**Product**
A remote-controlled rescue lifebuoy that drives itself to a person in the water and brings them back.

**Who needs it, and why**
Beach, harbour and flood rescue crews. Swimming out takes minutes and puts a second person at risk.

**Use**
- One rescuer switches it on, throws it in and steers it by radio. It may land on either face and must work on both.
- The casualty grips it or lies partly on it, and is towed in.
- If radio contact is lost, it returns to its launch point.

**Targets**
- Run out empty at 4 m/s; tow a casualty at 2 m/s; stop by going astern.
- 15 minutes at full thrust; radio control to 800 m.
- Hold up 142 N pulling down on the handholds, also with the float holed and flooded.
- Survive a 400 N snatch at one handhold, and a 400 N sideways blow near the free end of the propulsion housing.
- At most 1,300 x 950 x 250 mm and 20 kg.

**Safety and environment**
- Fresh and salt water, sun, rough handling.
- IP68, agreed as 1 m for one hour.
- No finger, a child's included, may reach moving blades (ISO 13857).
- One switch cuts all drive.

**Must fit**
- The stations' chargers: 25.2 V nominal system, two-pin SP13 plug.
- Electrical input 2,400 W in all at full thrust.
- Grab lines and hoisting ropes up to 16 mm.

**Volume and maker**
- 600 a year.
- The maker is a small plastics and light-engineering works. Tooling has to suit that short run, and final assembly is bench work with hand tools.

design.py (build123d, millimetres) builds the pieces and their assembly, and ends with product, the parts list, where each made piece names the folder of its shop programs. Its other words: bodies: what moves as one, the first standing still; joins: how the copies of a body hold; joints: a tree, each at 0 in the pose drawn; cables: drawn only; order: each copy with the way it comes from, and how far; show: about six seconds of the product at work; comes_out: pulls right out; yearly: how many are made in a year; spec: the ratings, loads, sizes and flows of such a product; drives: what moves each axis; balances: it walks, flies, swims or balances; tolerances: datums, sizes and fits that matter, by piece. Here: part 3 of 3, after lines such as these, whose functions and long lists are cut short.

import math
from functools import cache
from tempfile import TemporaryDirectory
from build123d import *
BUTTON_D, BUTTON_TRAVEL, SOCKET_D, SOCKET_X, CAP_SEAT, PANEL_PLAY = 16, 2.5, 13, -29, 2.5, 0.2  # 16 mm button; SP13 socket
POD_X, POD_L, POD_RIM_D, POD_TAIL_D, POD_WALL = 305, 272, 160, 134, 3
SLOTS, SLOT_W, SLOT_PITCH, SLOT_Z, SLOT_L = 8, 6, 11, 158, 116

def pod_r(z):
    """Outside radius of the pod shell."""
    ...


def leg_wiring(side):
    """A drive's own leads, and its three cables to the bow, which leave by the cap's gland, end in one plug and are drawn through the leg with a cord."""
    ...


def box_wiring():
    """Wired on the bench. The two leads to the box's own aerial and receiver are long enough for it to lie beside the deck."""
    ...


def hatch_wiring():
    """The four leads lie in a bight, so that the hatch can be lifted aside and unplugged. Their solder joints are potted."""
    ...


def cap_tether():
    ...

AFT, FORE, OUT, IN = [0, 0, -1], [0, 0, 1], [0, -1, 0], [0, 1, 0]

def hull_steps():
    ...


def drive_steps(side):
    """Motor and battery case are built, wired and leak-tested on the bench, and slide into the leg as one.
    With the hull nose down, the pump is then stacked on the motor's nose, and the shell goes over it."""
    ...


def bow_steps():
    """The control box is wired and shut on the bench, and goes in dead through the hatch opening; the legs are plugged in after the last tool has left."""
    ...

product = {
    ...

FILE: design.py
    # Rails. Each pack (21 to 29.4 V) has three outlets, each fused at the pack; no drive current comes into the bow, where the compass is.
    #   25.2 V drive, one for each leg: the pack's own high-side switch, 70 A fuse, 90 A plugs, a 6 mm2 silicone pair; 47 A rated, 72 A for seconds.
    #     The outlet is dead until the control board enables it, so a drive is plugged and handled without voltage.
    #   25.2 V control, 0.15 A: 2 A fuse, the grey 4 x 0.35 mm2 cable, leg plug, J1 or J3, a diode for each pack, the board's 1 A fuse, the power button.
    #   Charging, 7 A, on doubled pins: socket, hatch plug, a blocking diode for each pack (so the socket's pins are dead), leg plug,
    #     the red 2 x 0.75 mm2 cable, 10 A fuse. Each pack's protection board ends its charge.
    #   5 V, 0.4 A, from the board's step-down converter; 3.3 V, 0.2 A, from its regulator.
    #   With the two leg plugs pulled, by hand through the hatch, all of the bow is dead.
    # Loads and inputs
    #   Each motor: its 100 A speed controller, by three 4 mm2 leads through the gland. No brake, no encoder.
    #   Each speed controller: pulse, telemetry and ground from J1 (left) or J3 (right), by the leg plug and the white cable.
    #     Each side has its own telemetry input (current, speed, temperature) and its own divider for the pack's voltage.
    #   Each pack's switch: 5 V 15 mA from Q1, by J1 or J3 and the grey cable.
    #   Satellite receivers: J4 (hatch face, with the compass, six cores) and J5 (back, four cores).
    #   Aerials: J6 and J7; U5 takes the one that the inertial sensor finds on top.
    #   Power button: J2, by the hatch plug and the green pair. Off, it takes the 5 V away, so both packs' switches open and both drives stop.
    "cables": [*leg_wiring(0), *leg_wiring(1), *box_wiring(), *hatch_wiring(), cap_tether()],
    "order": [*hull_steps(), *drive_steps(0), *drive_steps(1), *bow_steps()],
    "show": [
        {"move": {"power": BUTTON_TRAVEL}, "seconds": 0.6},
        {"move": {"left jet": 1080, "right jet": 1080}, "seconds": 1.8, "steady": True},
        {"move": {"left jet": 1800, "right jet": 720}, "seconds": 1.2, "steady": True},
        {"move": {"left jet": 1440, "right jet": 360}, "seconds": 0.9},
        {"move": {"left jet": 2520, "right jet": 1440}, "seconds": 1.8, "steady": True},
    ],
    "spec": {"grams": 16000, "size": [822, None, 1150], "volts": 25.2, "watts": 2400, "ip": 68,
             "flows": [{"of": "water", "in": [x + math.copysign(pod_r(SLOT_Z) - 1, x), SLOT_PITCH / 2, SLOT_Z], "out": [x + 9, 0, 1], "bore": 5} for x in (-POD_X, POD_X)],
             "loads": [{"on": "Hull-1", "newtons": 400, "way": AFT, "at": [342, 0, 865]},
                       {"on": "Pod shell-2", "newtons": 400, "way": IN, "at": [POD_X, -pod_r(40), 40]}]},
}
